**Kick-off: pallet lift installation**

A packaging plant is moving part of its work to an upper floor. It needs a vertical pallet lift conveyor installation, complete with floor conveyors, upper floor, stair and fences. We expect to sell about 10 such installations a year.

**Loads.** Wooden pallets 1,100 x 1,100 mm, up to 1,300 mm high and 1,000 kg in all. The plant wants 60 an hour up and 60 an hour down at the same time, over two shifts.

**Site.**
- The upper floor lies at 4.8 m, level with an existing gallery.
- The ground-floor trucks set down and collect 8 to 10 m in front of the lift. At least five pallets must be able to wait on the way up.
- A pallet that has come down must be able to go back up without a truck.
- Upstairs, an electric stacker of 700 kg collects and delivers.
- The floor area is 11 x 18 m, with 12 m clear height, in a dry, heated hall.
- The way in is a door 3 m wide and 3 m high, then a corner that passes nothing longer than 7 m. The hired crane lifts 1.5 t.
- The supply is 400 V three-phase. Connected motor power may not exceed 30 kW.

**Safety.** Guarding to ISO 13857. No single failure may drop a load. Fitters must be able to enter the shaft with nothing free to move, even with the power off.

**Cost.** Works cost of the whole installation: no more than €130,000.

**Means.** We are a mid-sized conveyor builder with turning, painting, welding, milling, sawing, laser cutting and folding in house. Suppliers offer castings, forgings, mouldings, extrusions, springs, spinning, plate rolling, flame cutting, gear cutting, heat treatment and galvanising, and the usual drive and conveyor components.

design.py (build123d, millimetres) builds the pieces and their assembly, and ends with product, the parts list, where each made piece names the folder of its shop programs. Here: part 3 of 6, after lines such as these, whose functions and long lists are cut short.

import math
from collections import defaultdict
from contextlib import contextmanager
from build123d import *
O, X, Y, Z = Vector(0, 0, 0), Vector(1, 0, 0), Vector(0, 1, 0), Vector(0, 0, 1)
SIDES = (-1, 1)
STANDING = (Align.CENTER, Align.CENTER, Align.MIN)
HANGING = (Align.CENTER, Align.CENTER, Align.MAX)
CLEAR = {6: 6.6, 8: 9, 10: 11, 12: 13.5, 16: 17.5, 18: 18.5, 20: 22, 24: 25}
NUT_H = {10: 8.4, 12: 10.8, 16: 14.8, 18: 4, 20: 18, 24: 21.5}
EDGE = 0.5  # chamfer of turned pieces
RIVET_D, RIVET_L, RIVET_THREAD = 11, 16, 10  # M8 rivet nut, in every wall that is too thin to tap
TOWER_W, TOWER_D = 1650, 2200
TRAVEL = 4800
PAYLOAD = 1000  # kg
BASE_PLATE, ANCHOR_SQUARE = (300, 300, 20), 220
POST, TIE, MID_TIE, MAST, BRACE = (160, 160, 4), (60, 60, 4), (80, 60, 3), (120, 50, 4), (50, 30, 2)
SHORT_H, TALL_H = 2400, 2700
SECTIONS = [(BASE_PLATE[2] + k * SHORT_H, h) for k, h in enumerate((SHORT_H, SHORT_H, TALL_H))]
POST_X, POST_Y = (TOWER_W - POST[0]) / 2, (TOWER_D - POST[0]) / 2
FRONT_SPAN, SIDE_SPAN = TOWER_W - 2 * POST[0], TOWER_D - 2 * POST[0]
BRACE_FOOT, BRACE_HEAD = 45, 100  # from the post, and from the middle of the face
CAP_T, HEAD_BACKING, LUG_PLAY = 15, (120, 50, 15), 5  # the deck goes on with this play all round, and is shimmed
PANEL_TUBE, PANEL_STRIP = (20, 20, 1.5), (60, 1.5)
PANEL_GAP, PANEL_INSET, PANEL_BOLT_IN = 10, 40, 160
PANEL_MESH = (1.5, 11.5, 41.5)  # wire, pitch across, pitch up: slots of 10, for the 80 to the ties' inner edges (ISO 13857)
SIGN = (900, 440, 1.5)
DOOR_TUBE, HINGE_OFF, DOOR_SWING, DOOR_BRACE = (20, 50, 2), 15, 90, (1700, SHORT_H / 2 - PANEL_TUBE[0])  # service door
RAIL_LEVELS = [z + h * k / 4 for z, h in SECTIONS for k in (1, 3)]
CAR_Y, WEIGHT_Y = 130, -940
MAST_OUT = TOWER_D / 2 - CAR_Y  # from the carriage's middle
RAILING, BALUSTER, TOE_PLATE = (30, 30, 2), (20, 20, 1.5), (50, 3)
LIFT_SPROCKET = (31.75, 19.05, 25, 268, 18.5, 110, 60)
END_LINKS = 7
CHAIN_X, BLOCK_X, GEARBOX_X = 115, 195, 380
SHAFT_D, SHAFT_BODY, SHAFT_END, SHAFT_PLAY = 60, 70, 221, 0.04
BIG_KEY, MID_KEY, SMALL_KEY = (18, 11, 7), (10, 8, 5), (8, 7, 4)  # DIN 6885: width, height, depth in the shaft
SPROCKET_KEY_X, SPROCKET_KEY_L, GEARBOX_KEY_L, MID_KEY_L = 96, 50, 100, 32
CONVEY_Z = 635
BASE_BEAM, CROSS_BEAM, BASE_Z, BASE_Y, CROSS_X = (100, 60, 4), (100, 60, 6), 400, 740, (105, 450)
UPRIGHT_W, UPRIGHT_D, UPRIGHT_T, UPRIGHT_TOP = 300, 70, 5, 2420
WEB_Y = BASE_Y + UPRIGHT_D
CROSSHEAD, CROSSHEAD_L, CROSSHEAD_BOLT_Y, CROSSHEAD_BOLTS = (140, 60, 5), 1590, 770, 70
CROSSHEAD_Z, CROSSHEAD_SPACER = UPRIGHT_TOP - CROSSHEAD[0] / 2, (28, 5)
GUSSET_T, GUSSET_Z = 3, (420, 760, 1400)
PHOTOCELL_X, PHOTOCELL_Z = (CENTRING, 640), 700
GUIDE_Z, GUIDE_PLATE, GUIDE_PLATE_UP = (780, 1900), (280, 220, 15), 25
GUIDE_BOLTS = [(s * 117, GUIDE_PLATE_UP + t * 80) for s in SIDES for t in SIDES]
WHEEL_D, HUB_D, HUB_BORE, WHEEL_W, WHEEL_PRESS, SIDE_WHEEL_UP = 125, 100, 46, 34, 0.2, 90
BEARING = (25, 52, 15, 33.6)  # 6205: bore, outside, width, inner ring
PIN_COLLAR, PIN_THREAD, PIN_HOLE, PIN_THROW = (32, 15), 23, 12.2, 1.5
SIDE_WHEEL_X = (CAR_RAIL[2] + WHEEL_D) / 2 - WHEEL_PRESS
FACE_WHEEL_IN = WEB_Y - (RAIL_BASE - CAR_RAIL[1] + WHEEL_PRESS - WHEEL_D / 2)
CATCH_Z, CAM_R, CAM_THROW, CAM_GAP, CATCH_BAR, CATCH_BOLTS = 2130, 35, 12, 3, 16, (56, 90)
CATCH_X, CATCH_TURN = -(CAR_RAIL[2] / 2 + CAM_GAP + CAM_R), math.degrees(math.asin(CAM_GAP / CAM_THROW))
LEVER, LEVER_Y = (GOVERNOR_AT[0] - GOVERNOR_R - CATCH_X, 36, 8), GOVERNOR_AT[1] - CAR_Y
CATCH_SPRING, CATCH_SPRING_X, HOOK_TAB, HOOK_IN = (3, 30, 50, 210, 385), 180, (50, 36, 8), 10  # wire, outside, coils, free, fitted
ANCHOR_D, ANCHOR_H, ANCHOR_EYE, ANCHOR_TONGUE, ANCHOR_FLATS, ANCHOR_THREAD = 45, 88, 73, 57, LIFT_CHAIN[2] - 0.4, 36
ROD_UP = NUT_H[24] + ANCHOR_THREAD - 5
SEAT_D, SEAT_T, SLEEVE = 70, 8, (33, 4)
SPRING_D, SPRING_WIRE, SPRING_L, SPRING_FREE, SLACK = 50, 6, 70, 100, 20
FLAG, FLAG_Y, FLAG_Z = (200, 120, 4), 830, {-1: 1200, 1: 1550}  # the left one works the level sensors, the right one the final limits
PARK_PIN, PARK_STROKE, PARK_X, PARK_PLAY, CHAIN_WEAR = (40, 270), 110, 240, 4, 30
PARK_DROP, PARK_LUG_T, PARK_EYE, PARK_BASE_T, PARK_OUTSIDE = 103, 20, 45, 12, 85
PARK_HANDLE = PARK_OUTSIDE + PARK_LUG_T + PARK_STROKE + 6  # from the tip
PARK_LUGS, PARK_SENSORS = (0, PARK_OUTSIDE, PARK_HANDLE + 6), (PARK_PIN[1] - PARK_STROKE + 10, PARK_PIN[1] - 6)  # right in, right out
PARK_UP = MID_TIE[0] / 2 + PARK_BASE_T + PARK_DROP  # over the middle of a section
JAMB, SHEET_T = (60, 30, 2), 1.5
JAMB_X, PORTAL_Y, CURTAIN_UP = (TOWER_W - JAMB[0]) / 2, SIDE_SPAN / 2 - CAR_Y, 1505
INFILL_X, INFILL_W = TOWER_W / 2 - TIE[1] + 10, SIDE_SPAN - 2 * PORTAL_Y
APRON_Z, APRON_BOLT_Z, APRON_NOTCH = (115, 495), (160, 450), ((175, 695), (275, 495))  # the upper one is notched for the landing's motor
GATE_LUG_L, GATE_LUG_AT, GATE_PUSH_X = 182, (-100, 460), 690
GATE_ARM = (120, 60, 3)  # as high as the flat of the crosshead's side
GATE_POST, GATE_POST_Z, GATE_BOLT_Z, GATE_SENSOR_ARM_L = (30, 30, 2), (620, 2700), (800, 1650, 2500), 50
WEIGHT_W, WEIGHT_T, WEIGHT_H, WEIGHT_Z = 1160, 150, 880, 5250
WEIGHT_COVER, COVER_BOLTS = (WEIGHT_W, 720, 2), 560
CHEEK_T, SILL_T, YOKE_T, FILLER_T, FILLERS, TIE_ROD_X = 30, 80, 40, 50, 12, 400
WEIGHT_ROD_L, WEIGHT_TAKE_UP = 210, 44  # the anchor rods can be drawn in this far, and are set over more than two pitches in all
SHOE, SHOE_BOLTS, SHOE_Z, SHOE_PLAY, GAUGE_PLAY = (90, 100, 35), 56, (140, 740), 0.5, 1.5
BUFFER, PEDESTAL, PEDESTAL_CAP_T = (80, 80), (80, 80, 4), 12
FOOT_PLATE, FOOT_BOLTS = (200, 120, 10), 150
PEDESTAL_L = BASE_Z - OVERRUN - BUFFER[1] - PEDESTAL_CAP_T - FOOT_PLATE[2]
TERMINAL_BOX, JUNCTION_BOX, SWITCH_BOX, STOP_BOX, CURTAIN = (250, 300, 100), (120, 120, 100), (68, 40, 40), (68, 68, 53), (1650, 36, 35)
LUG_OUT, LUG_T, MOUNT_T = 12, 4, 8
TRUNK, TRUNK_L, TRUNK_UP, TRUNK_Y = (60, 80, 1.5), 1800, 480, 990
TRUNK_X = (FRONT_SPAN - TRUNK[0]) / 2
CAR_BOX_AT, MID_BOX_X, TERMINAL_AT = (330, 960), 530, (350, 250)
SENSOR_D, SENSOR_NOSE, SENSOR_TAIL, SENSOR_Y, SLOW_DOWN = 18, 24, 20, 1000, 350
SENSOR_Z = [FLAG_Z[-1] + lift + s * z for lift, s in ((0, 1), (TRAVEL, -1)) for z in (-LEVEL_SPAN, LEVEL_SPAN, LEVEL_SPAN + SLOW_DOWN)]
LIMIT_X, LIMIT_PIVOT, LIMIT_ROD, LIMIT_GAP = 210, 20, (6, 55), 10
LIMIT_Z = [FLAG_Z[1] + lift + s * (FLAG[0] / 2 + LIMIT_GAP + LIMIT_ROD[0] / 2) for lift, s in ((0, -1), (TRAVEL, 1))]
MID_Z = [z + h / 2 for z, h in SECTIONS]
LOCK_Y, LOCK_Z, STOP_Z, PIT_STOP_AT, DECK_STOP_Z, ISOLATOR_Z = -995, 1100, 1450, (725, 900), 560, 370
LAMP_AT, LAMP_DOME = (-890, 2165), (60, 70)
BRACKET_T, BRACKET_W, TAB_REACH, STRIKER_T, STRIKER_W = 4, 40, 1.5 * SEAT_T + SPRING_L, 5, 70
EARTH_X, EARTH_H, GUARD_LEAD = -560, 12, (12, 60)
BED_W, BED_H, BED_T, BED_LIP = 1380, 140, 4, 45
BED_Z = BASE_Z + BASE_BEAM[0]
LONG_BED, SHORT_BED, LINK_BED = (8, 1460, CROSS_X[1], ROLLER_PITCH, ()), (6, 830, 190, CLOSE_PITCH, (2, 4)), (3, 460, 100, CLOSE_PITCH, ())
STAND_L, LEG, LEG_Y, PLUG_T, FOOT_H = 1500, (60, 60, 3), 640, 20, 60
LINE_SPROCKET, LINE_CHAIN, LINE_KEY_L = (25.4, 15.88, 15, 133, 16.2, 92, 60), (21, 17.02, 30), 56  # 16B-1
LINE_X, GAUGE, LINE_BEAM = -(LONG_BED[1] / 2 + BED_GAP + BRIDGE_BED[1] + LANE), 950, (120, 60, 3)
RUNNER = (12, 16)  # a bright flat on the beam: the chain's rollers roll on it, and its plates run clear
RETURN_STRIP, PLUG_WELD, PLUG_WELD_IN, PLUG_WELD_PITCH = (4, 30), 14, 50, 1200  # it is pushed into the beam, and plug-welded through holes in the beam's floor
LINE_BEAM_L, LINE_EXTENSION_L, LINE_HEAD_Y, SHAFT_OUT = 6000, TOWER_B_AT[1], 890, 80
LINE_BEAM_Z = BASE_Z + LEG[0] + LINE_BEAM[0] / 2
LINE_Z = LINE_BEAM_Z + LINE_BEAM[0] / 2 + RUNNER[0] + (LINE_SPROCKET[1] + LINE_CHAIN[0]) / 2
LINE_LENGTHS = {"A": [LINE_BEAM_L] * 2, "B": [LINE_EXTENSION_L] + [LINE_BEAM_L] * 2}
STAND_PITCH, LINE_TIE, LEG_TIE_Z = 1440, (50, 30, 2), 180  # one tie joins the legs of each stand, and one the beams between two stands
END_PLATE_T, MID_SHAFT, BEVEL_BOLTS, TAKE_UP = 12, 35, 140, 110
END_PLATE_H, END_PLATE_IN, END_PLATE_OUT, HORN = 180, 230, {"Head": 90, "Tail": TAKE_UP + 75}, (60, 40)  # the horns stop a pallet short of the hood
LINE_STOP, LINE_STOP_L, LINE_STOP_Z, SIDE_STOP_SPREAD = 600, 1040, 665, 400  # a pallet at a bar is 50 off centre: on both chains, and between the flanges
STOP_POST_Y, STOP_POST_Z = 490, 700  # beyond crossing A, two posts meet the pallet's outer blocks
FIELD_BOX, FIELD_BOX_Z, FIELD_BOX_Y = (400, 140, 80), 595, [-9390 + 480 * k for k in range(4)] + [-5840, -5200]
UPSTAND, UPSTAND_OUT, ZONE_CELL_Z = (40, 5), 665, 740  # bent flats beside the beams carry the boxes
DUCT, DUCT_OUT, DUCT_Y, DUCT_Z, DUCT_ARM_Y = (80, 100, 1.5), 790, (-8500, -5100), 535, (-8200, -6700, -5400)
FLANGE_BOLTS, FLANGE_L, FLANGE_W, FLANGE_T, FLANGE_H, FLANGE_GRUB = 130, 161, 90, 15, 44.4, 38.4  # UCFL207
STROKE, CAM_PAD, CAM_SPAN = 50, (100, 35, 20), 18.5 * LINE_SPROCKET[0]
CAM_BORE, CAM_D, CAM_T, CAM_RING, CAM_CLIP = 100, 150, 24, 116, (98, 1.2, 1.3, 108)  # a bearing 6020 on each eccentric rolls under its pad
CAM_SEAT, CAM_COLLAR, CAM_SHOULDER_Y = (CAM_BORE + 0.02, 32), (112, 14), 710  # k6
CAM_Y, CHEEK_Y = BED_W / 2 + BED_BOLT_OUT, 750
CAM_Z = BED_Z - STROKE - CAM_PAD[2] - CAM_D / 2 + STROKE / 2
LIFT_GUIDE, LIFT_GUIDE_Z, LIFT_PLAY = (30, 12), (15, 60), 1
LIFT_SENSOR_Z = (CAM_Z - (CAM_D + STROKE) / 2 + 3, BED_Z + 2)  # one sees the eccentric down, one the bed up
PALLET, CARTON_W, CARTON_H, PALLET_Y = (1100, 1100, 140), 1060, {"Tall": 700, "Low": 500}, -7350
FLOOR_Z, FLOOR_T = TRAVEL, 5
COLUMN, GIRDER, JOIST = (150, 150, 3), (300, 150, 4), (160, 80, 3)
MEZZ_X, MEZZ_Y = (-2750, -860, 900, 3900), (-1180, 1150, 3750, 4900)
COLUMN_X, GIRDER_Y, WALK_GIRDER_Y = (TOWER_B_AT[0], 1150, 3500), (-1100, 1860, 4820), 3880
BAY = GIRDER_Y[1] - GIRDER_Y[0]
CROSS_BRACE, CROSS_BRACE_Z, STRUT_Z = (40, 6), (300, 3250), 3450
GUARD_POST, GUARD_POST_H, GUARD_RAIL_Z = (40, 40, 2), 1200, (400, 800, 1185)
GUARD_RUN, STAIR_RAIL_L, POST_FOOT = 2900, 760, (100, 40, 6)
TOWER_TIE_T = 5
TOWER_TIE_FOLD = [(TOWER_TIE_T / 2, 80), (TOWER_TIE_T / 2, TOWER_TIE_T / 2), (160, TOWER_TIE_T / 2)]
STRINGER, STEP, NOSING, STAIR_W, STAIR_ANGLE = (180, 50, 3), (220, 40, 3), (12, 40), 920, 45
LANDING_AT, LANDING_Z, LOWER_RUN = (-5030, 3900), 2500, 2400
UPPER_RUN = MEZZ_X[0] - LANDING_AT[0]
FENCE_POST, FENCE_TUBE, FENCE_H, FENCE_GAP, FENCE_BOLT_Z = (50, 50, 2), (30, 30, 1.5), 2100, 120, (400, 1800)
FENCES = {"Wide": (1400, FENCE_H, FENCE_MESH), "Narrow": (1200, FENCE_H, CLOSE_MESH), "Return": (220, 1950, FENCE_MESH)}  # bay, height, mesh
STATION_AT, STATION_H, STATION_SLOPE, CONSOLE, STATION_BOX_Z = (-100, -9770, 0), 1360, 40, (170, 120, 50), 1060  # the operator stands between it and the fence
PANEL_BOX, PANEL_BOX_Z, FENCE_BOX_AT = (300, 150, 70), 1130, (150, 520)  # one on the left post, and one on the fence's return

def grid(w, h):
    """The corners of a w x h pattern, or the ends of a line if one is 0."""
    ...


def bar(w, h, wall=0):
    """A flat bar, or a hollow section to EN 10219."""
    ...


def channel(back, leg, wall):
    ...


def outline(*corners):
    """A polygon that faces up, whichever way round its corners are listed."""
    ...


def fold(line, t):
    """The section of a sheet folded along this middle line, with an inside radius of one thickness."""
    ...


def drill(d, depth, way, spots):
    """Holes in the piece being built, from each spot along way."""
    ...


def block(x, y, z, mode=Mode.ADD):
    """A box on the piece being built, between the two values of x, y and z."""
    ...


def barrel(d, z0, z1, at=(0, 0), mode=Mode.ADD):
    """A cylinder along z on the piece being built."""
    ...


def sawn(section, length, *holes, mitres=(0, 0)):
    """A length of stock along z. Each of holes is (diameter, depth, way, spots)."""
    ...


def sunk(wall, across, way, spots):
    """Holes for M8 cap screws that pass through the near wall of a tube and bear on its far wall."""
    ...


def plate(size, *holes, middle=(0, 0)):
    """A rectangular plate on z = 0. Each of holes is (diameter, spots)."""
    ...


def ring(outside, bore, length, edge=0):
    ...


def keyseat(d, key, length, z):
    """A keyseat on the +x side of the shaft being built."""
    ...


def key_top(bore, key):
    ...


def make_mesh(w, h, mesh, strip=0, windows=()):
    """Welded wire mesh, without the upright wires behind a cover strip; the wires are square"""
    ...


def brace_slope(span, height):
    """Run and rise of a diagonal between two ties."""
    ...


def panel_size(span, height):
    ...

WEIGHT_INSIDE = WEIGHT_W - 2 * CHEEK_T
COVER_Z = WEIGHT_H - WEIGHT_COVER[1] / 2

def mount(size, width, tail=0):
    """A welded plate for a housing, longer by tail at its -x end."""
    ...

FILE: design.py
# Floor chain lines and transfers

def line_beam(length):
    gaps = round(length / PLUG_WELD_PITCH)
    spots = [(-LINE_BEAM[0] / 2, 0, PLUG_WELD_IN + k * (length - 2 * PLUG_WELD_IN) / gaps) for k in range(gaps + 1)]
    return sawn(bar(*LINE_BEAM), length, (PLUG_WELD, LINE_BEAM[2], X, spots))


def make_long_line_beam():
    return line_beam(LINE_BEAM_L)


def make_short_line_beam():
    return line_beam(LINE_EXTENSION_L)


def make_long_runner():
    return sawn(bar(*RUNNER), LINE_BEAM_L)


def make_short_runner():
    return sawn(bar(*RUNNER), LINE_EXTENSION_L)


def return_strip(length):
    """Carries the returning chain inside a beam; its ends are ramps."""
    return sawn(bar(*RETURN_STRIP), length - RETURN_STRIP[0], mitres=(45, -45))


def make_long_return_strip():
    return return_strip(LINE_BEAM_L)


def make_short_return_strip():
    return return_strip(LINE_EXTENSION_L)


def line_centres(tag):
    """Between a line's shafts, for an even number of pitches."""
    pitch, _, count = LINE_SPROCKET[:3]
    return (math.ceil((sum(LINE_LENGTHS[tag]) + 2 * SHAFT_OUT) / pitch + count / 2) - count / 2) * pitch


def make_line_cross_member():
    return sawn(bar(*LEG), GAUGE + LINE_BEAM[1])


def make_line_tie():
    return sawn(bar(*LINE_TIE), GAUGE - LINE_BEAM[1])


SHAFT_HOLES = [(MID_SHAFT + 15, [(0, 0)]), (12, grid(FLANGE_BOLTS, 0) + grid(BEVEL_BOLTS, BEVEL_BOLTS))]


def hood_screws(kind):
    return 50 - END_PLATE_OUT[kind], END_PLATE_IN - HORN[0] - 40


def end_plate(kind, holes):
    """Its shaft is at the origin, and its x runs along the beam."""
    half, out, horn = END_PLATE_H / 2, -END_PLATE_OUT[kind], END_PLATE_IN - HORN[0]
    with BuildPart() as piece:
        with BuildSketch():
            add(outline((out, -half), (END_PLATE_IN, -half), (END_PLATE_IN, half + HORN[1]), (horn, half + HORN[1]), (horn, half), (out, half)))
            add(holes, mode=Mode.SUBTRACT)
        extrude(amount=END_PLATE_T)
        for d, depth in ((6, 12), (5, 16)):
            drill(d, depth, -Y, [(x, half, END_PLATE_T / 2) for x in hood_screws(kind)])
    return piece.part


def make_head_plate():
    with BuildSketch() as holes:
        for d, spots in SHAFT_HOLES:
            with Locations(*spots):
                Circle(d / 2)
    return end_plate("Head", holes.sketch)


def make_tail_plate():
    with BuildSketch() as slots:
        with Locations((2 - TAKE_UP / 2, 0)):
            SlotCenterToCenter(TAKE_UP, MID_SHAFT + 10)
            with Locations(*grid(0, FLANGE_BOLTS)):
                SlotCenterToCenter(TAKE_UP, CLEAR[12])
    return end_plate("Tail", slots.sketch)


def line_hood_fold(kind):
    top, out = (END_PLATE_H + SHEET_T) / 2, -END_PLATE_OUT[kind] - 5
    return [(END_PLATE_IN - HORN[0] - 5, top), (out, top), (out, -top - 20)]


def line_hood(kind):
    """Covers a shaft and both its sprockets."""
    with BuildPart() as hood:
        extrude(fold(line_hood_fold(kind), SHEET_T), LINE_WALL, both=True)
        drill(CLEAR[6], SHEET_T, Y, [(x, END_PLATE_H / 2, s * (LINE_WALL - END_PLATE_T / 2)) for s in SIDES for x in hood_screws(kind)])
    return hood.part


def make_head_hood():
    return line_hood("Head")


def make_tail_hood():
    return line_hood("Tail")


def make_line_stop_bar():
    return sawn(bar(*LEG), LINE_STOP_L)


def stop_plate(face_out, top_z):
    """Its root is at the middle of a line beam's side, and it stays under the pallets' way."""
    half, root, top = LINE_BEAM[0] / 2 - 2 * LINE_BEAM[2], (GAUGE + LINE_BEAM[1]) / 2, top_z - LINE_BEAM_Z
    face_x, back_x = face_out - root, LINE_STOP + LEG[0] - root
    with BuildPart() as bracket:
        extrude(outline((0, -half), (face_x, -half), (back_x, 20), (back_x, top), (face_x, top), (face_x, half), (0, half)), END_PLATE_T)
    return bracket.part


def make_line_stop_bracket():
    return stop_plate(LINE_STOP + 5, LINE_STOP_Z)


def make_line_stop_post():
    return stop_plate(LINE_STOP, STOP_POST_Z)


def upstand_fold(top):
    """From under a line beam outward and up; x is from the line's middle, and y from the floor."""
    x, foot = UPSTAND_OUT - UPSTAND[1] / 2, LINE_BEAM_Z - (LINE_BEAM[0] + UPSTAND[1]) / 2
    return [((GAUGE - LINE_BEAM[1]) / 2, foot), (x, foot), (x, top)]


BOX_STRAP_FOLD, CELL_STAND_FOLD = upstand_fold(FIELD_BOX_Z + 55), upstand_fold(ZONE_CELL_Z + 40)


def upstand(line, hole, z):
    with BuildPart() as piece:
        extrude(fold(line, UPSTAND[1]), UPSTAND[0] / 2, both=True)
        drill(hole, UPSTAND[1], -X, [(UPSTAND_OUT, z, 0)])
    return piece.part


def make_field_box_strap():
    return upstand(BOX_STRAP_FOLD, 6, FIELD_BOX_Z)


def make_photocell_stand():
    return upstand(CELL_STAND_FOLD, CLEAR[SENSOR_D], ZONE_CELL_Z)


def make_cable_duct():
    return sawn(bar(*DUCT), DUCT_Y[1] - DUCT_Y[0])


def make_cable_duct_arm():
    return sawn(bar(*RAILING), DUCT_OUT + (DUCT[1] - GAUGE - LINE_BEAM[1]) / 2)


def make_take_up_block():
    return plate((50, 32, END_PLATE_T), (12, [(0, 0)]), middle=(0, 4))


def make_flange_bearing():
    with BuildPart() as housing:
        with BuildSketch():
            Circle(FLANGE_W / 2)
            with Locations(*grid(FLANGE_BOLTS, 0)):
                Circle((FLANGE_L - FLANGE_BOLTS) / 2)
            Polygon((-71, -14), (-20, -40), (20, -40), (71, -14), (71, 14), (20, 40), (-20, 40), (-71, 14), align=None)
        extrude(amount=FLANGE_T)
        barrel(FLANGE_W - 6, 0, 34)
        barrel(46.2, 0, 34, mode=Mode.SUBTRACT)
        drill(16, FLANGE_T, Z, [(x, y, 0) for x, y in grid(FLANGE_BOLTS, 0)])
    return housing.part


def make_flange_bearing_ring():
    with BuildPart() as piece:
        barrel(46.1, 1.5, FLANGE_H)
        barrel(MID_SHAFT, 0, FLANGE_H, mode=Mode.SUBTRACT)
        chamfer(piece.edges().filter_by(GeomType.CIRCLE), 0.6)
        drill(8, 25, X, [Z * FLANGE_GRUB])
    return piece.part


def make_bevel_motor(cowl, length):
    """A flange-mounted bevel gear motor; its motor points along +x."""
    with BuildPart() as motor:
        Box(170, 170, FLANGE_T, align=STANDING)
        barrel(160, 0, 150)
        block((0, 130), (-50, 50), (35, 135))
        with Locations((110, 0, 85)):
            Cylinder(cowl / 2 - 8, length - 180, rotation=(0, 90, 0), align=STANDING)
        with Locations((length - 80, 0, 85)):
            Cylinder(cowl / 2, 80, rotation=(0, 90, 0), align=STANDING)  # cowl over brake and fan
        block((160, 260), (-45, 45), (130, 185))  # terminal box
        barrel(55.1, 0, 150, mode=Mode.SUBTRACT)
        barrel(130, 69.9, 100.1, mode=Mode.SUBTRACT)
        drill(CLEAR[12], FLANGE_T, Z, [(x, y, 0) for x, y in grid(BEVEL_BOLTS, BEVEL_BOLTS)])
    return motor.part


def make_bevel_motor_sleeve():
    with BuildPart() as sleeve:
        barrel(55, 2, 152)
        barrel(120, 70, 100)  # the wheel; teeth left out
        barrel(MID_SHAFT, 0, 152, mode=Mode.SUBTRACT)
        block((0, key_top(MID_SHAFT, MID_KEY) + 0.3), (-MID_KEY[0] / 2, MID_KEY[0] / 2), (0, 152), Mode.SUBTRACT)
    return sleeve.part


LINE_WALL, LIFT_WALL, LINK_CHAIN_Y = (GAUGE + LINE_BEAM[1]) / 2 + END_PLATE_T, CHEEK_Y + END_PLATE_T, 650
LINE_KEY_IN = (LINE_SPROCKET[6] - 16) / 2  # from the teeth, toward the shaft's middle
LINE_KEYS = [(s * (GAUGE / 2 - LINE_KEY_IN), LINE_KEY_L) for s in SIDES]
LIFT_KEYS = [(-CAM_Y, MID_KEY_L), (LINK_CHAIN_Y - LINE_KEY_IN, LINE_KEY_L), (CAM_Y, MID_KEY_L)]


def shaft_sizes(wall, keys, driven=False):
    """The two ends of a conveyor shaft, and its keyseats as (middle, length)."""
    return -wall - 48, wall + (140 if driven else 48), keys + [(wall + 80, GEARBOX_KEY_L)] * driven


SHAFTS = {"Head": shaft_sizes(LINE_WALL, LINE_KEYS, True), "Tail": shaft_sizes(LINE_WALL, LINE_KEYS),
          "First lift": shaft_sizes(LIFT_WALL, LIFT_KEYS, True), "Second lift": shaft_sizes(LIFT_WALL, LIFT_KEYS)}


def conveyor_shaft(z0, z1, seats):
    with BuildPart() as shaft:
        barrel(MID_SHAFT - SHAFT_PLAY, z0, z1)
        chamfer(shaft.edges().filter_by(GeomType.CIRCLE), EDGE)
        for z, length in seats:
            keyseat(MID_SHAFT, MID_KEY, length, z)
    return shaft.part


def make_head_shaft():
    return conveyor_shaft(*SHAFTS["Head"])


def make_tail_shaft():
    return conveyor_shaft(*SHAFTS["Tail"])


def make_first_lift_shaft():
    return conveyor_shaft(*SHAFTS["First lift"])


def make_second_lift_shaft():
    return conveyor_shaft(*SHAFTS["Second lift"])

def make_lift_eccentric():
    """Its shoulder is on z = 0; the key lies in its thick side, and the set screw in the thin side of its collar."""
    (seat, length), (collar, depth), centre = CAM_SEAT, CAM_COLLAR, (STROKE / 2, 0)
    with BuildPart() as cam:
        barrel(collar, -depth, 0, centre)
        barrel(seat, 0, CAM_T, centre)
        barrel(CAM_CLIP[0], 0, length, centre)
        barrel(seat, CAM_T + CAM_CLIP[2], length, centre)
        barrel(MID_SHAFT, -depth, length, mode=Mode.SUBTRACT)
        rims = cam.edges().filter_by(GeomType.CIRCLE).group_by(Axis.Z)
        chamfer(rims[0] + rims[-1], EDGE)
        block((0, key_top(MID_SHAFT, MID_KEY) + 0.3), (-MID_KEY[0] / 2, MID_KEY[0] / 2), (-depth, length), Mode.SUBTRACT)
        drill(8, collar, -X, [-Z * depth / 2])
    return cam.part


def make_cam_bearing_inner_ring():
    return ring(CAM_RING, CAM_BORE, CAM_T, 1.5)


def make_cam_bearing_outer_ring():
    return ring(CAM_D, CAM_RING + 0.1, CAM_T, 1.5)


def make_transfer_cheek():
    with BuildPart() as cheek:
        with BuildSketch():
            with Locations((0, FOOT_PLATE[2])):
                Rectangle(CAM_SPAN + 190, LINE_Z - 10 - FOOT_PLATE[2], align=(Align.CENTER, Align.MIN))
            with Locations((0, 180)):
                RectangleRounded(360, 200, 30, mode=Mode.SUBTRACT)
            with Locations((0, BED_Z - STROKE + LIFT_GUIDE_Z[0] - 3)):
                Rectangle(LIFT_GUIDE[0] + 2 * LIFT_PLAY, 200, align=(Align.CENTER, Align.MIN), mode=Mode.SUBTRACT)
            for d, spots in SHAFT_HOLES:
                with Locations(*[(s * CAM_SPAN / 2 + x, CAM_Z + y) for s in SIDES for x, y in spots]):
                    Circle(d / 2, mode=Mode.SUBTRACT)
            with Locations(*[(CAM_SPAN / 2, z) for z in LIFT_SENSOR_Z]):
                Circle(CLEAR[SENSOR_D] / 2, mode=Mode.SUBTRACT)
        extrude(amount=END_PLATE_T)
    return cheek.part


def make_transfer_sole():
    return plate((CAM_SPAN + 220, *FOOT_PLATE[1:]), (CLEAR[12], grid(CAM_SPAN, 0)), middle=(0, -30))


def make_transfer_tie():
    return sawn(bar(*TIE), 2 * CHEEK_Y)


def make_lift_pad():
    return plate(CAM_PAD)


def make_lift_guide():
    shoulder, (tongue, t) = CHEEK_Y - BED_W / 2 - BED_T - LIFT_PLAY, LIFT_GUIDE
    with BuildPart() as guide:
        block((0, shoulder), (-40, 40), (0, t))
        block((0, shoulder + 20), (-tongue / 2, tongue / 2), (0, t))
    return guide.part


def make_pallet():
    w, d, h = PALLET
    with BuildPart() as pallet:
        with GridLocations(0, (d - 120) / 2, 1, 3):
            Box(w, 120, 22, align=STANDING)
            with GridLocations((w - 140) / 2, 0, 3, 1):
                Box(140, 120, h - 22, align=STANDING)
            with Locations((0, 0, h - 44)):
                Box(w, 120, 22, align=STANDING)
        with Locations((0, 0, h)):
            with GridLocations((w - 120) / 6, 0, 7, 1):
                Box(120, d, 22, align=HANGING)
    return pallet.part


def make_carton(height):
    with BuildPart() as carton:
        Box(CARTON_W, CARTON_W, height, align=STANDING)
        offset(amount=-7, openings=carton.faces().sort_by(Axis.Z)[0])
    return carton.part


def make_strap(height):
    with BuildPart() as strap:
        block((-9.5, 9.5), (-CARTON_W / 2 - 1, CARTON_W / 2 + 1), (0, height + 1))
        block((-9.5, 9.5), (-CARTON_W / 2, CARTON_W / 2), (0, height), Mode.SUBTRACT)
    return strap.part


# Mezzanine and stair

def make_column():
    return sawn(bar(*COLUMN), FLOOR_Z - FLOOR_T - GIRDER[0] - BASE_PLATE[2])


def make_front_girder():
    return sawn(bar(*GIRDER), MEZZ_X[3] - MEZZ_X[2])


def make_middle_girder():
    return sawn(bar(*GIRDER), MEZZ_X[3] - MEZZ_X[1])


def make_rear_girder():
    return sawn(bar(*GIRDER), MEZZ_X[3] - COLUMN_X[1] + JOIST[1] / 2)


def make_walkway_girder():
    return sawn(bar(*GIRDER), COLUMN_X[1] - JOIST[1] / 2 - MEZZ_X[0] - GIRDER[1])


def make_stair_girder():
    return sawn(bar(*GIRDER), GIRDER_Y[2] - WALK_GIRDER_Y + GIRDER[1])


def make_long_joist():
    return sawn(bar(*JOIST), BAY - GIRDER[1])


def make_short_joist():
    return sawn(bar(*JOIST), WALK_GIRDER_Y - GIRDER_Y[1] - GIRDER[1])


def make_stub_joist():
    return sawn(bar(*JOIST), GIRDER_Y[1] - GIRDER[1] / 2 - MEZZ_Y[1])


def make_column_strut():
    return sawn(bar(*TIE), BAY - COLUMN[0])


def make_cross_brace():
    return sawn(bar(*CROSS_BRACE), math.hypot(BAY - COLUMN[0] / 2, CROSS_BRACE_Z[1] - CROSS_BRACE_Z[0]))


FLOOR_FIELDS = {"Main": (2, 0, 4), "Landing": (1, 1, 3), "Walkway": (0, 2, 1)}  # first edge in x and in y, plates


def floor_plate(field):
    i, j, count = FLOOR_FIELDS[field]
    return plate((MEZZ_X[i + 1] - MEZZ_X[i], (MEZZ_Y[3] - MEZZ_Y[j]) / count, FLOOR_T))


def make_main_floor_plate():
    return floor_plate("Main")


def make_landing_floor_plate():
    return floor_plate("Landing")


def make_walkway_floor_plate():
    return floor_plate("Walkway")


def make_tower_tie():
    with BuildPart() as piece:
        extrude(fold(TOWER_TIE_FOLD, TOWER_TIE_T), 40, both=True)
        drill(CLEAR[8], TOWER_TIE_T, X, [(0, SECTIONS[2][0] + PANEL_INSET - FLOOR_Z, 0)])
    return piece.part


def make_post_foot():
    return plate(POST_FOOT)


def make_guard_post():
    return sawn(bar(*GUARD_POST), GUARD_POST_H)


def make_guard_rail():
    return sawn(bar(*RAILING), GUARD_RUN)


def make_landing_rail():
    return sawn(bar(*RAILING), STAIR_RAIL_L)


def flight_length(run):
    return run / math.cos(math.radians(STAIR_ANGLE))


def make_lower_stringer():
    return sawn(bar(*STRINGER), flight_length(LOWER_RUN), mitres=(STAIR_ANGLE - 90, STAIR_ANGLE))


def make_upper_stringer():
    return sawn(bar(*STRINGER), flight_length(UPPER_RUN), mitres=(STAIR_ANGLE, STAIR_ANGLE))


def make_handrail():
    return sawn(bar(*RAILING), flight_length(UPPER_RUN - 2 * GUARD_POST[0]), mitres=(STAIR_ANGLE, STAIR_ANGLE))


def make_step():
    return sawn(channel(*STEP), STAIR_W - 2 * STRINGER[1])


def make_nosing():
    return sawn(bar(*NOSING), STAIR_W - 2 * STRINGER[1])


def make_landing_leg():
    return sawn(bar(*PEDESTAL), LANDING_Z - FLOOR_T - JOIST[0] - FOOT_PLATE[2])


def make_landing_beam():
    return sawn(bar(*JOIST), STAIR_W - JOIST[1])


def make_stair_landing_plate():
    return plate((STAIR_W, STAIR_W, FLOOR_T))


# Fences

def fence_post(height):
    half, levels = FENCE_POST[0] / 2, [z - FOOT_PLATE[2] for z in FENCE_BOLT_Z]
    return sawn(bar(*FENCE_POST), height, (RIVET_D, 2 * half, -X, [(half, 0, z) for z in levels]), (RIVET_D, 2 * half, -Y, [(0, half, z) for z in levels]))


def make_fence_post():
    return fence_post(FENCE_H)


def make_return_fence_post():
    return fence_post(FENCES["Return"][1])


def fence_stile(height):
    return sawn(bar(*FENCE_TUBE), height - FENCE_GAP, *sunk(FENCE_TUBE[2], FENCE_TUBE[0], -X, [(FENCE_TUBE[0] / 2, 0, z - FENCE_GAP) for z in FENCE_BOLT_Z]))


def make_fence_stile():
    return fence_stile(FENCE_H)


def make_return_fence_stile():
    return fence_stile(FENCES["Return"][1])


def fence_rail(size):
    return sawn(bar(*FENCE_TUBE), FENCES[size][0] - FENCE_POST[0] - 2 * FENCE_TUBE[0])


def make_wide_fence_rail():
    return fence_rail("Wide")


def make_narrow_fence_rail():
    return fence_rail("Narrow")


def make_return_fence_rail():
    return fence_rail("Return")


def make_operator_post():
    return sawn(bar(*PEDESTAL), STATION_H, mitres=(0, -STATION_SLOPE))


def make_console_plate():
    return mount(CONSOLE, 100)


def make_panel_box_plate():
    return mount(PANEL_BOX, PANEL_BOX[1])


def make_fence_mesh(size):
    bay, height, mesh = FENCES[size]
    return make_mesh(bay - FENCE_POST[0] - 4, height - FENCE_GAP - 4, mesh)


# Layout: where each copy stands, what holds it, what it moves with, and when it goes in

PLACES, BODIES, BLADES = defaultdict(list), defaultdict(list, frame=[]), {}
JOINS, JOINTS, STOPS, COUPLES, FOLLOWERS, SPRINGS, CABLES, DRIVES, TOOLS, LOADS, MOUNTED, ORDER = ([] for _ in range(12))
CRANE = 9000


def numbers(v):
    return [round(c, 4) + 0 for c in v]


def latest(piece, back=0):
    return f"{piece}-{len(PLACES[piece]) - back}"


class Site:
    """Axes to build in, with the body and the list of steps that its copies go to."""

    def __init__(self, plane, body="frame", steps=ORDER):
        self.plane, self.body, self.steps = plane, body, steps

    def way(self, v):
        v = Vector(v)
        return numbers(self.plane.x_dir * v.X + self.plane.y_dir * v.Y + self.plane.z_dir * v.Z)

    def point(self, p=O):
        return numbers(self.plane.from_local_coords(Vector(p)))

    def at(self, origin=O, z=Z, x=None):
        x = x or (X if abs(z.X) < 0.5 else Y)
        return Site(Plane(self.plane.location * Plane(origin, x_dir=x, z_dir=z).location), self.body, self.steps)

    def on(self, body):
        return Site(self.plane, body, self.steps)

    def joint(self, name, kind, axis=Z, **words):
        JOINTS.append({"name": name, "type": kind, "on": self.body, "moves": name, "at": self.point(), "axis": self.way(axis), **words})
        return self.on(name)

    def copy(self, piece):
        PLACES[piece].append(self.plane.location)
        BODIES[self.body].append(latest(piece))
        return BODIES[self.body][-1]

    def step(self, names, come=Z, travel=400):
        if isinstance(come, str):
            self.steps.append({"put": names, "in_place": come})
        elif isinstance(come, list):
            self.steps.append({"put": names, "path": [self.way(move) for move in come]})
        else:
            self.steps.append({"put": names, "from": self.way(come), "travel": travel})
        return names

    def put(self, piece, origin=O, z=Z, x=None, come=None, travel=400, **joins):
        """One copy, brought in along its own z unless come says otherwise."""
        name = self.at(origin, z, x).copy(piece)
        self.step([name], come or z, travel)
        JOINS.extend([name, other, kind] for kind, others in joins.items() for other in others)
        return name

    def fasten(self, piece, spots, z=Z, travel=120):
        return self.step([self.at(spot, z).copy(piece) for spot in spots], z, travel)

    def pattern(self, piece, spots, height):
        return self.fasten(piece, [(x, y, height) for x, y in spots])

    def rivet_nuts(self, spots, z, wall):
        JOINS.extend([nut, wall, "crimp"] for nut in self.fasten("Rivet nut", spots, z))

    @contextmanager
    def aside(self, title, come=Z, travel=400):
        """What is built on the bench and then put in as one."""
        bench = Site(self.plane, self.body, [])
        yield bench
        name = f"{title} {sum(step.get('group', '').rpartition(' ')[0] == title for step in ORDER) + 1}"
        ORDER.append({"group": name, "steps": bench.steps})
        self.step([f"@{name}"], come, travel)

    def knot(self, p, way):
        return [self.body, self.point(p), self.way(way)]

    def lead(self, d, *corners, start=None):
        """A cable through these corners, bent to four diameters."""
        points = [Vector(p) for p in corners]
        points = [p for k, p in enumerate(points) if not k or (p - points[k - 1]).length > 1]
        through = []
        for k, (a, b) in enumerate(zip(points, points[1:])):
            way, room = (b - a).normalized(), (b - a).length
            ends = [a + way * (4 * d if k else 0), b - way * (4 * d if k < len(points) - 2 else 0)]
            if 0 < k < len(points) - 2 and room < 8 * d + 5:
                ends = []
            through += [self.knot(p, way) for p in ends]
        through[0][0] = start or self.body
        CABLES.append({"d": d, "finish": "black rubber", "through": through})


def anchored(site, piece, d, spots, t):
    """A plate that anchors hold to the floor."""
    name = site.put(piece)
    MOUNTED.extend([name, *site.pattern(f"Anchor M{d}", spots, t)])
    return name


def base_plate(site):
    return anchored(site, "Base plate", 20, grid(ANCHOR_SQUARE, ANCHOR_SQUARE), BASE_PLATE[2])


def foot_plate(site):
    return anchored(site, "Foot plate", 12, grid(FOOT_BOLTS, 0), FOOT_PLATE[2])


FRONT, RIGHT, BACK, LEFT = range(4)
OUTWARD, SPANS = (-Y, X, Y, -X), (FRONT_SPAN, SIDE_SPAN) * 2
ENTRY, DOOR, EXIT = (0, LEFT), (0, RIGHT), (2, RIGHT)  # section and face
PINS = {(0, FRONT): "front pin", (2, BACK): "rear pin"}


def face(tower, k, z):
    """Axes on a tower's face: x along it, y up, z outward."""
    n = OUTWARD[k]
    return tower.at((n.X * TOWER_W / 2, n.Y * TOWER_D / 2, z), n, Z.cross(n))


def corner(tower, k, z):
    """Axes on the post at the end of a face: x and y outward."""
    n = OUTWARD[k] + OUTWARD[(k + 1) % 4]
    return tower.at((n.X * POST_X, n.Y * POST_Y, z), Z, OUTWARD[k])


def post_face(tower, k, z, n):
    """Axes on one of a post's two outer faces: y up, z outward."""
    return corner(tower, k, z).at(n * POST[0] / 2, n, Z.cross(n))


def pin_seat(tower, level, k):
    """Axes at the tip of a withdrawn maintenance pin: x up, z outward."""
    return face(tower, k, MID_Z[level]).at((PARK_X, PARK_UP, -MID_TIE[1]), Z, Y)


def landing(tower, level):
    """Axes on the floor that a section opens to, in the middle of the carriage."""
    return tower.at((0, CAR_Y, SECTIONS[level][0] - BASE_PLATE[2]))


def devices(tower):
    """Each switch and box on a tower: its section, piece, size, plate, seat, and the member that carries it."""
    inner, mast = TOWER_D / 2 - TIE[1], TOWER_D / 2 - MAST[1]
    door = face(tower, RIGHT, 0)
    yield 0, "Terminal box", TERMINAL_BOX, "Terminal box plate", tower.at((TERMINAL_AT[0], inner, TERMINAL_AT[1]), -Y, Z), ("sill", BACK)
    for level in (1, 2):
        yield level, "Junction box", JUNCTION_BOX, "Junction box plate", tower.at((MID_BOX_X, inner, MID_Z[level]), -Y, Z), ("mid", BACK, -1)
    yield 0, "Door lock", SWITCH_BOX, "Switch plate", door.at((LOCK_Y, LOCK_Z, 0), Z, Y), ("post", FRONT)
    yield 0, "Stop box", STOP_BOX, "Switch plate", door.at((LOCK_Y, STOP_Z, 0), Z, Y), ("post", FRONT)
    yield 0, "Stop box", STOP_BOX, "Switch plate", tower.at((PIT_STOP_AT[0], -SIDE_SPAN / 2, PIT_STOP_AT[1]), Y, Z), ("post", FRONT)
    yield 2, "Stop box", STOP_BOX, "Switch plate", door.at((-LOCK_Y, FLOOR_Z + STOP_Z, 0), Z, Y), ("post", RIGHT)
    for (level, k), z in zip((ENTRY, EXIT), LIMIT_Z):
        yield level, "Limit switch", SWITCH_BOX, "Limit switch plate", tower.at((LIMIT_X, mast, z), -Y, X), ("mast", 1)
        seat = landing(tower, level).at((OUTWARD[k].X * (INFILL_X + SHEET_T), *LAMP_AT), OUTWARD[k], Z)
        yield level, "Signal lamp", SWITCH_BOX, "Switch plate", seat, "infill"
        for s in SIDES:
            seat = landing(tower, level).at((OUTWARD[k].X * JAMB_X, s * (PORTAL_Y - JAMB[1]), CURTAIN_UP), Y * -s, Z)
            yield level, "Light curtain", CURTAIN, "Curtain plate", seat, ("jamb", s)


def weld_jambs(site, out, h, ties):
    """Gives the jambs of an opening, and the sheet beside them, by name."""
    tall, got = "Tall" if h > SHORT_H else "Short", {}
    for s in SIDES:
        foot = site.at(Y * (s * (PORTAL_Y - JAMB[1] / 2)), Z, out)
        got["jamb", s] = foot.put(f"{tall} jamb", (JAMB_X, 0, BASE_PLATE[2] + TIE[0]), come=X, weld=ties)
        foot.rivet_nuts([(TOWER_W / 2, 0, z) for z in APRON_BOLT_Z + GATE_BOLT_Z * (h > SHORT_H)], X, got["jamb", s])
    got["infill"] = site.put(f"{tall} infill", (out.X * INFILL_X, PORTAL_Y - SIDE_SPAN, BASE_PLATE[2] + h / 2), out, Y, weld=ties + [got["jamb", -1]])
    return got


def weld_pin_lugs(seat, tie):
    base = seat.put("Maintenance pin base", -X * (PARK_DROP + PARK_BASE_T), X, Z, Z, weld=[tie])
    eyes = [seat.put("Maintenance pin lug", Z * z, weld=[base]) for z in PARK_LUGS]
    seat.put("Pin sensor plate", Y * PARK_EYE, Y, Z, Z, weld=eyes[1:])
    return eyes[1:]


def weld_section(tower, level):
    """Gives its members by name."""
    z0, h = SECTIONS[level]
    got = {}
    for k, span in enumerate(SPANS):
        got["sill", k] = face(tower, k, z0).put(("Front tie", "Side tie")[k % 2], (-span / 2, TIE[0] / 2, -TIE[1] / 2), X, Y, Z, weld=[got["post", k - 1]] if k else [])
        got["post", k] = corner(tower, k, z0).put(("Lower post", "Middle post", "Upper post")[level], weld=[got["sill", k]] + [got["sill", 0]] * (k == LEFT))
    for k, span in enumerate(SPANS):
        posts = [got["post", (k - 1) % 4], got["post", k]]
        got["head", k] = face(tower, k, z0).put(("Front tie", "Side tie")[k % 2], (span / 2, h - TIE[0] / 2, -TIE[1] / 2), -X, -Y, Z, weld=posts)
        top = corner(tower, k, z0 + h)
        if level == 0:
            MOUNTED.append(corner(tower, k, 0).put("Base plate", come=-Z, weld=posts[1:]))
        if level == 2:
            for n in (X, Y):
                top.put("Head backing", n * (POST[0] / 2 - POST[2]), -n, n.cross(Z), Z, weld=posts[1:])
            top.put("Post cap", -Z * CAP_T, weld=posts[1:])
    inner = [tower.put("Inner tie", (TIE[1] - TOWER_W / 2, CAR_Y - MAST_OUT + TIE[1] / 2, z0 + h / 2 + s * (h - TIE[0]) / 2), X, Z, Z * s, weld=[got[end, LEFT], got[end, RIGHT]])
             for s, end in zip(SIDES, ("sill", "head"))]
    levels = [z for z in RAIL_LEVELS if z0 < z < z0 + h]
    for s, ties in zip(SIDES, (inner, [got["sill", BACK], got["head", BACK]])):
        seat = tower.at((0, CAR_Y + s * (MAST_OUT - MAST[1]), 0))
        got["mast", s] = seat.put("Tall mast" if h > SHORT_H else "Short mast", (0, s * MAST[1] / 2, z0 + TIE[0]), come=Y * s, weld=ties)
        for z in levels:
            seat.put("Carriage rail pad", Z * z, Y * -s, weld=[got["mast", s]])
            tower.put("Weight rail pad", (s * FRONT_SPAN / 2, WEIGHT_Y, z), X * -s, Y, weld=[got["post", FRONT if s > 0 else LEFT]])
    tower.put("Trunking", (TRUNK_X, TRUNK_Y, z0 + TRUNK_UP), come=Y, weld=[got["post", RIGHT]])
    for k, span in enumerate(SPANS):
        side, name, posts = face(tower, k, z0), ("Front", "Side")[k % 2], {-1: got["post", (k - 1) % 4], 1: got["post", k]}
        for end, up, bare in (("sill", PANEL_INSET, (ENTRY, DOOR)), ("head", h - PANEL_INSET, (ENTRY, DOOR, EXIT))):
            if (level, k) not in bare:
                side.rivet_nuts([(s * (span / 2 - PANEL_BOLT_IN), up, 0) for s in SIDES], Z, got[end, k])
        if (level, k) in (ENTRY, EXIT):
            got.update(weld_jambs(landing(tower, level), OUTWARD[k], h, [got["sill", k], got["head", k]]))
        if (level, k) in (ENTRY, DOOR, EXIT):
            continue
        if k == BACK:
            mid = {s: side.put("Half tie", (s * MAST[0] / 2, h / 2, -MID_TIE[1] / 2), X * s, Y, Z, weld=[posts[s], got["mast", 1]]) for s in SIDES}
        else:
            mid = dict.fromkeys(SIDES, side.put(f"{name} mid tie", (-span / 2, h / 2, -MID_TIE[1] / 2), X, Y, Z, weld=posts.values()))
        got.update({("mid", k, s): mid[s] for s in SIDES})
        if (level, k) in PINS:
            got["pin lugs"] = weld_pin_lugs(pin_seat(tower, level, k), mid[1])
        run, rise = brace_slope(span, h)
        for s in SIDES:
            for foot, end in ((TIE[0], "sill"), ((h + MID_TIE[0]) / 2, "head")):
                side.put(f"{name} {'tall' if h > SHORT_H else 'short'} brace", (s * (span / 2 - BRACE_FOOT), foot, -TIE[1] / 2 + 5),
                         Vector(-s * run, rise), Vector(s * rise, run), Z, weld=[mid[s], got[end, k]])
    for section, _, _, piece, seat, member in devices(tower):
        if section == level:
            seat.put(piece, travel=100, weld=[got[member]])
    for z in SENSOR_Z:
        if z0 < z < z0 + h:
            tower.put("Sensor bracket", (0, TOWER_D / 2 - MAST[1], z), -Z, -X, -Y, weld=[got["mast", 1]])
    for end, z in (("sill", z0 + TIE[0] / 2), ("head", z0 + h - TIE[0] / 2)):
        tower.put("Earth stud", (EARTH_X, TOWER_D / 2 - TIE[1], z), -Y, travel=100, weld=[got[end, BACK]])
    return got


def weld_panel(side, level, k):
    h, door = SECTIONS[level][1], (level, k) == DOOR
    name, tall = ("Front", "Side")[k % 2], "Tall" if h > SHORT_H else "Short"
    stile, rail, (t, depth, _) = ("Door stile", "Door rail", DOOR_TUBE) if door else (f"{tall} panel stile", f"{name} panel rail", PANEL_TUBE)
    w, height = panel_size(SPANS[k], h)
    foot = (h - height) / 2
    stiles = [side.put(stile, ((t - w) / 2, foot, depth / 2), Y, X, Z)]
    rails = [side.put(rail, (t - w / 2, up, depth / 2), X, Y, Z, weld=stiles) for up in (PANEL_INSET, h / 4, 3 * h / 4, h - PANEL_INSET)]
    stiles.append(side.put(stile, ((w - t) / 2, foot, depth / 2), Y, X, Z, weld=rails))
    side.put(f"{tall} panel strip", (0, foot, depth + PANEL_STRIP[1] / 2), Y, X, Z, weld=rails)
    return stiles, side.put(f"{tall} pin mesh" if (level, k) in PINS else f"{name} {tall.lower()} mesh", (0, h / 2, depth), weld=rails)


def clad(tower, tag, lift):
    for level, (z0, h) in enumerate(SECTIONS):
        for k, span in enumerate(SPANS):
            if (level, k) not in (ENTRY, DOOR, EXIT):
                side = face(tower, k, z0)
                with side.aside("mesh panel") as bench:
                    _, mesh = weld_panel(bench, level, k)
                    if (level, k) == (1, LEFT):
                        bench.put("Sign plate", (0, 2 * PANEL_INSET + SIGN[1] / 2, PANEL_TUBE[1] + 2 * PANEL_MESH[0]), weld=[mesh])
                side.at(Y * h / 2).pattern("Cap screw M8", grid(span - 2 * PANEL_BOLT_IN, h - 2 * PANEL_INSET), PANEL_TUBE[2])
    z0, h = SECTIONS[DOOR[0]]
    side, edge = face(tower, DOOR[1], z0), SIDE_SPAN / 2 - PANEL_GAP
    knuckles = [(edge + HINGE_OFF, up, DOOR_TUBE[1]) for up in (400, h - 400)]
    # Nothing is in the door's way: the controls free its magnetic lock once the carriage is up and pinned
    parked = {f"hoist {tag}": TRAVEL - lift, **{f"{pin} {tag}": PARK_STROKE for pin in PINS.values()}}
    door = side.at(knuckles[0]).joint(f"door {tag}", "hinge", Y, range=[0, DOOR_SWING], after=parked).body
    post = latest("Lower post", 2)
    with side.on(door).aside("door") as bench:
        stiles, _ = weld_panel(bench, *DOOR)
        run, rise = DOOR_BRACE
        bench.put("Door brace", (run / 2, (h - rise) / 2, DOOR_TUBE[1] / 2), Vector(-run, rise), Vector(rise, run), -Z, weld=[latest("Door rail", k) for k in (1, 2)])
        striker = bench.put("Door striker", (-edge, LOCK_Z - z0, 0), -Y, X, -X, weld=stiles[:1])
        for spot in knuckles:
            hinge = bench.at(spot, Y, X)
            eye, pin = hinge.step([hinge.copy("Door hinge eye leaf"), hinge.on("frame").copy("Door hinge pin leaf")], X)
            JOINS.extend([[eye, stiles[1], "weld"], [pin, post, "weld"]])
    STOPS.append({"joint": door, "at": 0, "between": [striker, latest("Door lock")]})
    STOPS.append({"joint": door, "at": DOOR_SWING, "between": [eye, pin]})


def sensor(seat, piece, wall, *way, out=60):
    seat.put(piece, come=[Z * out, *way])
    seat.put("Sensor nut", -Z * wall, -Z, travel=22)


def buffer(site, carrier):
    """A pedestal that starts at the site's origin, with its buffer."""
    tube = site.put("Pedestal", weld=[carrier])
    site.put("Pedestal cap", Z * PEDESTAL_L, weld=[tube])
    return site.put("Buffer", Z * (PEDESTAL_L + PEDESTAL_CAP_T))


def chain_end(site):
    """Lock nut, anchor and first links over a rod's end; gives the point at which the chain goes on."""
    site.put("Nut M24")
    anchor = site.put("Chain anchor", Z * NUT_H[24])
    site.put("Lift chain end", Z * (NUT_H[24] + ANCHOR_EYE), X, Z, "opened", linked=[anchor])
    return site.point(Z * (NUT_H[24] + ANCHOR_EYE + END_LINKS * LIFT_SPROCKET[0] + LIFT_SPROCKET[1] / 2))


def counterweight(site):
    sill = site.put("Weight sill", (-WEIGHT_INSIDE / 2, 0, SILL_T / 2), X, Z)
    cheeks = [site.put("Weight cheek", X * (s * (WEIGHT_W - CHEEK_T) / 2), come=X * s, weld=[sill]) for s in SIDES]
    yoke = site.put("Weight yoke", (-WEIGHT_INSIDE / 2, 0, WEIGHT_H - YOKE_T / 2), X, Z, Z, weld=cheeks)
    site.put("Weight eye", (PARK_X, PARK_LUG_T + 8 - WEIGHT_T / 2, WEIGHT_H), -Y, X, Z, weld=[yoke])
    ends, stack = [], SILL_T + FILLERS * FILLER_T
    for s in SIDES:
        top = site.at((s * CHAIN_X, 0, WEIGHT_H))
        top.put("Weight anchor rod", Z * (WEIGHT_TAKE_UP + ROD_UP))
        top.put("Nut M24")
        for k in range(2):
            top.put("Nut M24", -Z * (YOKE_T + k * NUT_H[24]), -Z)
        ends.append(chain_end(top.at(Z * WEIGHT_TAKE_UP)))
    for k in range(FILLERS):
        site.put("Weight filler", Z * (SILL_T + k * FILLER_T), come=-Y)
    for s in SIDES:
        top = site.at((s * TIE_ROD_X, 0, stack))
        top.put("Filler rod", Z * 30, travel=900)
        top.put("Washer M16", come=[Z * 40, -Y * 200])
        top.put("Nut M16", Z * 3, come=[Z * 40, -Y * 200])
        for z in SHOE_Z:
            seat = site.at((s * WEIGHT_W / 2, 0, z), X * s, Y)
            seat.put("Weight shoe")
            seat.pattern("Flange bolt M10x50", grid(SHOE_BOLTS, 0), SHOE[2])
    front = site.at((0, -WEIGHT_T / 2, COVER_Z), -Y)
    front.put("Weight cover")
    front.pattern("Bolt M8x16", grid(WEIGHT_W - CHEEK_T, COVER_BOLTS), WEIGHT_COVER[2])
    return sill, ends


def guide_wheel(site, name, rail, come):
    """A wheel on its eccentric pin, which stands on the site's plane."""
    with site.aside("guide wheel", come) as bench:
        pin, seat = bench.put("Eccentric pin"), bench.at(Z * PIN_COLLAR[1])
        with seat.at(Z * WHEEL_W / 2).joint(name, "hinge").at(-Z * WHEEL_W / 2).aside("wheel") as wheel:
            hub = wheel.put("Wheel hub")
            tyre = wheel.put("Wheel tyre", Z * 2, glue=[hub])  # the tyre's maker bonds it to the hub as he casts it
            for s, z in zip(SIDES, (0, WHEEL_W - BEARING[2])):
                outer, _ = wheel.step([wheel.at(Z * z).copy("Bearing outer ring"), seat.at(Z * z).copy("Bearing inner ring")], Z * s)
                JOINS.append([outer, hub, "press"])
                if s < 0:
                    wheel.step([seat.at(Z * BEARING[2]).copy("Wheel spacer")])
        seat.put("Circlip 25", Z * WHEEL_W, travel=10, snap=[pin])
    site.put("Bolt M12x35", (PIN_THROW, 0, -GUIDE_PLATE[2]), -Z, travel=120)
    COUPLES.append({"follows": name, "drive": site.body, "between": [tyre, rail], "friction": True})


def maintenance_pin(seat, name, eyes, after):
    """Its handle, clamp screw and sensors are outside the mesh."""
    for z in PARK_SENSORS:
        sensor(seat.at((0, PARK_EYE + BRACKET_T, z), Y, -X), "Proximity sensor", BRACKET_T)
    pin = seat.joint(name, "slide", -Z, range=[0, PARK_STROKE], after=after, holds_by=[latest("Bolt M8x30", -1), latest("Maintenance pin", -1)])
    pin.put("Maintenance pin")
    handle = pin.put("Bolt M12x100", (100 - PARK_PIN[0] / 2, 0, PARK_HANDLE), X)
    seat.put("Bolt M8x30", (PARK_PIN[0] / 2 + 30, 0, PARK_OUTSIDE + PARK_LUG_T / 2), X)
    STOPS.extend({"joint": name, "at": at, "between": [handle, lug]} for at, lug in zip((PARK_STROKE, 0), eyes))

def carriage(car, tag, lift, rails):
    middle, length = BASE_Z + BASE_BEAM[0] / 2, LONG_BED[1]
    beams = {-1: car.put("Base beam", (-length / 2, BASE_BEAM[1] / 2 - BASE_Y, middle), X, Z)}
    cross = [car.put("Base cross beam", (s * x, BASE_BEAM[1] - BASE_Y, middle), Y, Z, Z, weld=[beams[-1]]) for x in CROSS_X for s in SIDES]
    beams[1] = car.put("Base beam", (length / 2, BASE_Y - BASE_BEAM[1] / 2, middle), -X, Z, Y, weld=cross)
    for s in SIDES:
        upright = car.put("Upright", Y * (s * WEB_Y), Z, X * s, Y * s, weld=[beams[s]])
        for t in SIDES:
            car.put("Gusset", Y * (s * BASE_Y + (s + t) * GUSSET_T / 2), Y * -t, X * t, Y * s, weld=[beams[s], upright])
    _, flag = [car.put("Landing flag", (s * UPRIGHT_W / 2, FLAG_Y, FLAG_Z[s]), X * s, Z, weld=[upright]) for s in SIDES]
    car.put("Carriage eye", (-PARK_X, WEB_Y, MID_Z[2] + PARK_UP - TRAVEL), Y, X, weld=[upright])
    with car.at(Z * BED_Z).aside("roller bed", travel=2400) as bench:
        rollers, motor = bolted_bed(bench, LONG_BED, f"deck {tag}", cells=(), stops=((-1, not lift), (1, bool(lift))))
    car.fasten("Cap screw M8", [(x, y, BED_Z - BASE_BEAM[2]) for x, y in grid(2 * LONG_BED[2], 2 * CAM_Y)], -Z)
    TOOLS.append({"on": cross[0], "at": car.point(Z * CONVEY_Z), "payload_kg": PAYLOAD})
    LOADS.append({"on": rollers[1:-1], "newtons": round(PAYLOAD * 9.81)})
    heads, ends = [], []
    for s in SIDES:
        under = car.at((s * CHAIN_X, 0, UPRIGHT_TOP - CROSSHEAD[0]))
        eye = (0, SEAT_D / 2 + SENSOR_NOSE, -1.5 * SEAT_T - SPRING_L)
        with under.aside("crosshead") as bench:
            heads.append(bench.put("Crosshead", (0, -CROSSHEAD_L / 2, CROSSHEAD[0] / 2), Y, Z))
            for y, z in grid(2 * CROSSHEAD_BOLT_Y, CROSSHEAD_BOLTS):
                bench.put("Crosshead spacer", (CROSSHEAD[2] - CROSSHEAD[1] / 2, y, CROSSHEAD[0] / 2 + z), X, come=(Y * y).normalized(), weld=heads[-1:])
            pad = bench.put("Spring seat", O, -Z, weld=heads[-1:])
            bench.put("Sensor tab", eye, Y, Z, -Z, weld=heads[-1:])
            if s > 0:
                arm = bench.put("Gate arm", (CROSSHEAD[1] / 2, GATE_LUG_AT[0], CROSSHEAD[0] / 2), X, Z, weld=heads[-1:])
                tip = bench.at((GATE_PUSH_X - CHAIN_X, GATE_LUG_AT[0], (CROSSHEAD[0] + GATE_ARM[0]) / 2))
                tip.put("Pedestal cap", weld=[arm])
                pusher = tip.put("Buffer", Z * PEDESTAL_CAP_T)
        spots = [(y, CROSSHEAD_Z + z) for y, z in grid(2 * CROSSHEAD_BOLT_Y, CROSSHEAD_BOLTS)]
        car.fasten("Bolt M16x90", [(s * UPRIGHT_W / 2, y, z) for y, z in spots], X * s)
        car.fasten("Nut M16", [(s * (CHAIN_X - CROSSHEAD[1] / 2), y, z) for y, z in spots], X * -s, 40)
        sensor(under.at(eye, Y, -Z).at(Z * BRACKET_T), "Proximity sensor", BRACKET_T, X * 300, Y * 1200)
        rod = under.joint(f"slack {tag}{len(heads)}", "slide", range=[-SLACK, 0], holds_by="load")
        top = rod.at(Z * (CROSSHEAD[0] + SLACK))
        top.put("Carriage anchor rod", Z * ROD_UP)
        ends.append(chain_end(top))
        STOPS.append({"joint": rod.body, "at": -SLACK, "between": [latest("Nut M24"), heads[-1]]})
        spring = under.put("Slack spring", -Z * SEAT_T, -Z)
        with rod.aside("spring stop", -Z) as bench:
            sleeve = bench.put("Stop sleeve", -Z * SEAT_T, -Z)
            disc = bench.put("Spring seat", -Z * (SEAT_T + SPRING_L), -Z, weld=[sleeve])
            bench.put("Nut M24", -Z * (2 * SEAT_T + SPRING_L), -Z, weld=[disc])
        rod.put("Nut M24", -Z * (2 * SEAT_T + SPRING_L + NUT_H[24]), -Z)
        STOPS.append({"joint": rod.body, "at": 0, "between": [sleeve, pad]})
        SPRINGS.append({"copy": spring, "from": [car.body, under.point(-Z * SEAT_T)], "to": [rod.body, under.point(-Z * (SEAT_T + SPRING_L))]})
    # The range ends where the cams meet the rails; a falling carriage rolls them on until they bite
    catch = car.at((CATCH_X, 0, CATCH_Z)).joint(f"catch {tag}", "hinge", -Y, range=[0, CATCH_TURN])
    lever = catch.put("Catch lever", Y * (LEVER_Y + LEVER[2] / 2), -Y, X, X)
    catch.put("Catch shaft", Y * (WEB_Y + 50), -Y, X, travel=1900, weld=[lever])
    hooks = [Vector(CATCH_SPRING_X, LEVER_Y, CATCH_Z - LEVER[1] / 2 - drop) for drop in (CATCH_SPRING[4], 0)]
    car.put("Catch spring tab", (UPRIGHT_W / 2, LEVER_Y + HOOK_TAB[2] / 2, hooks[0].Z), -Y, X, X, weld=[latest("Upright", 1)])
    SPRINGS.append({"copy": car.put("Catch spring", hooks[0], come=X), "from": [car.body, car.point(hooks[0])], "to": [catch.body, car.point(hooks[1])]})
    for s, side in zip(SIDES, ("Front", "Rear")):
        web = car.at(Y * (s * WEB_Y), Y * s, X * -s)
        seat = web.at(Y * CATCH_Z)
        _, cam = seat.step([seat.copy(f"{side} catch block"), seat.on(catch.body).copy(f"{side} catch cam")])
        seat.fasten("Bolt M12x20", [(x, y, -UPRIGHT_T) for x, y in grid(*CATCH_BOLTS)], -Z, 600)
        for z, height in zip(GUIDE_Z, ("lower", "upper")):
            name, back = f"{side.lower()} {height} {{}} wheel {tag}".format, WHEEL_W / 2 + PIN_COLLAR[1]
            with web.at(Y * z).aside("guide cluster") as bench:
                base = bench.put("Guide plate")
                lug = bench.at((back, 0, -FACE_WHEEL_IN), -X, -Y)
                lug.put("Guide lug", -Z * GUIDE_PLATE[2], come=-Y, weld=[base])
                guide_wheel(lug, name("face"), rails[s], -Y)
                for t, hand in zip(SIDES, ("left", "right")):
                    guide_wheel(bench.at((t * SIDE_WHEEL_X, SIDE_WHEEL_UP, GUIDE_PLATE[2]), Z, Y), name(hand), rails[s], Y * -t)
            web.fasten("Bolt M12x20", [(x, z + y, -UPRIGHT_T) for x, y in GUIDE_BOLTS], -Z, 600)
    STOPS.append({"joint": catch.body, "at": 0, "between": [lever, latest("Upright", 1)]})
    STOPS.append({"joint": catch.body, "at": CATCH_TURN, "between": [cam, rails[1]]})
    wall = BASE_Y + GUSSET_T
    seat = car.at((CAR_BOX_AT[0], wall, CAR_BOX_AT[1]), Y, Z)
    seat.put("Junction box plate", weld=[latest("Gusset")])
    fit_device(seat.at(Z * MOUNT_T), "Junction box", JUNCTION_BOX)
    gland, foot, head = CAR_BOX_AT[0] - 45, CAR_BOX_AT[1] - JUNCTION_BOX[0] / 2, CAR_BOX_AT[1] + JUNCTION_BOX[0] / 2
    start = car.plane.to_local_coords(motor)
    x, y, z = start.X + 100, wall + 40, BASE_Z - 8  # close under the frame
    car.lead(10, start, (x, start.Y, start.Z), (x, start.Y, z), (x, y, z), (gland, y, z), (gland, y, foot))
    for k, x in enumerate(s * x for s in SIDES for x in PHOTOCELL_X):
        sensor(car.at((x, wall, PHOTOCELL_Z), Y, -Z), "Photocell", GUSSET_T)
        y, z, into = wall + SENSOR_TAIL - 8, BASE_Z - 10 - 6 * k, gland + 30 * k
        car.lead(5, (x, y, PHOTOCELL_Z - 30), (x, y, z), (into, y, z), (into, y, foot))
    for s in SIDES:
        y, z, x = eye[1] + BRACKET_T + SENSOR_TAIL - 8, UPRIGHT_TOP - CROSSHEAD[0] + eye[2] - 30, CAR_BOX_AT[0] + s * 30
        run, turn = z - 70 + 3 * s, BASE_Y - 50
        car.lead(5, (s * CHAIN_X, y, z), (s * CHAIN_X, y, run), (s * CHAIN_X, turn, run), (x, turn, run), (x, wall + 20, run), (x, wall + 20, head))
    return cross[0], heads[0], flag, pusher, ends
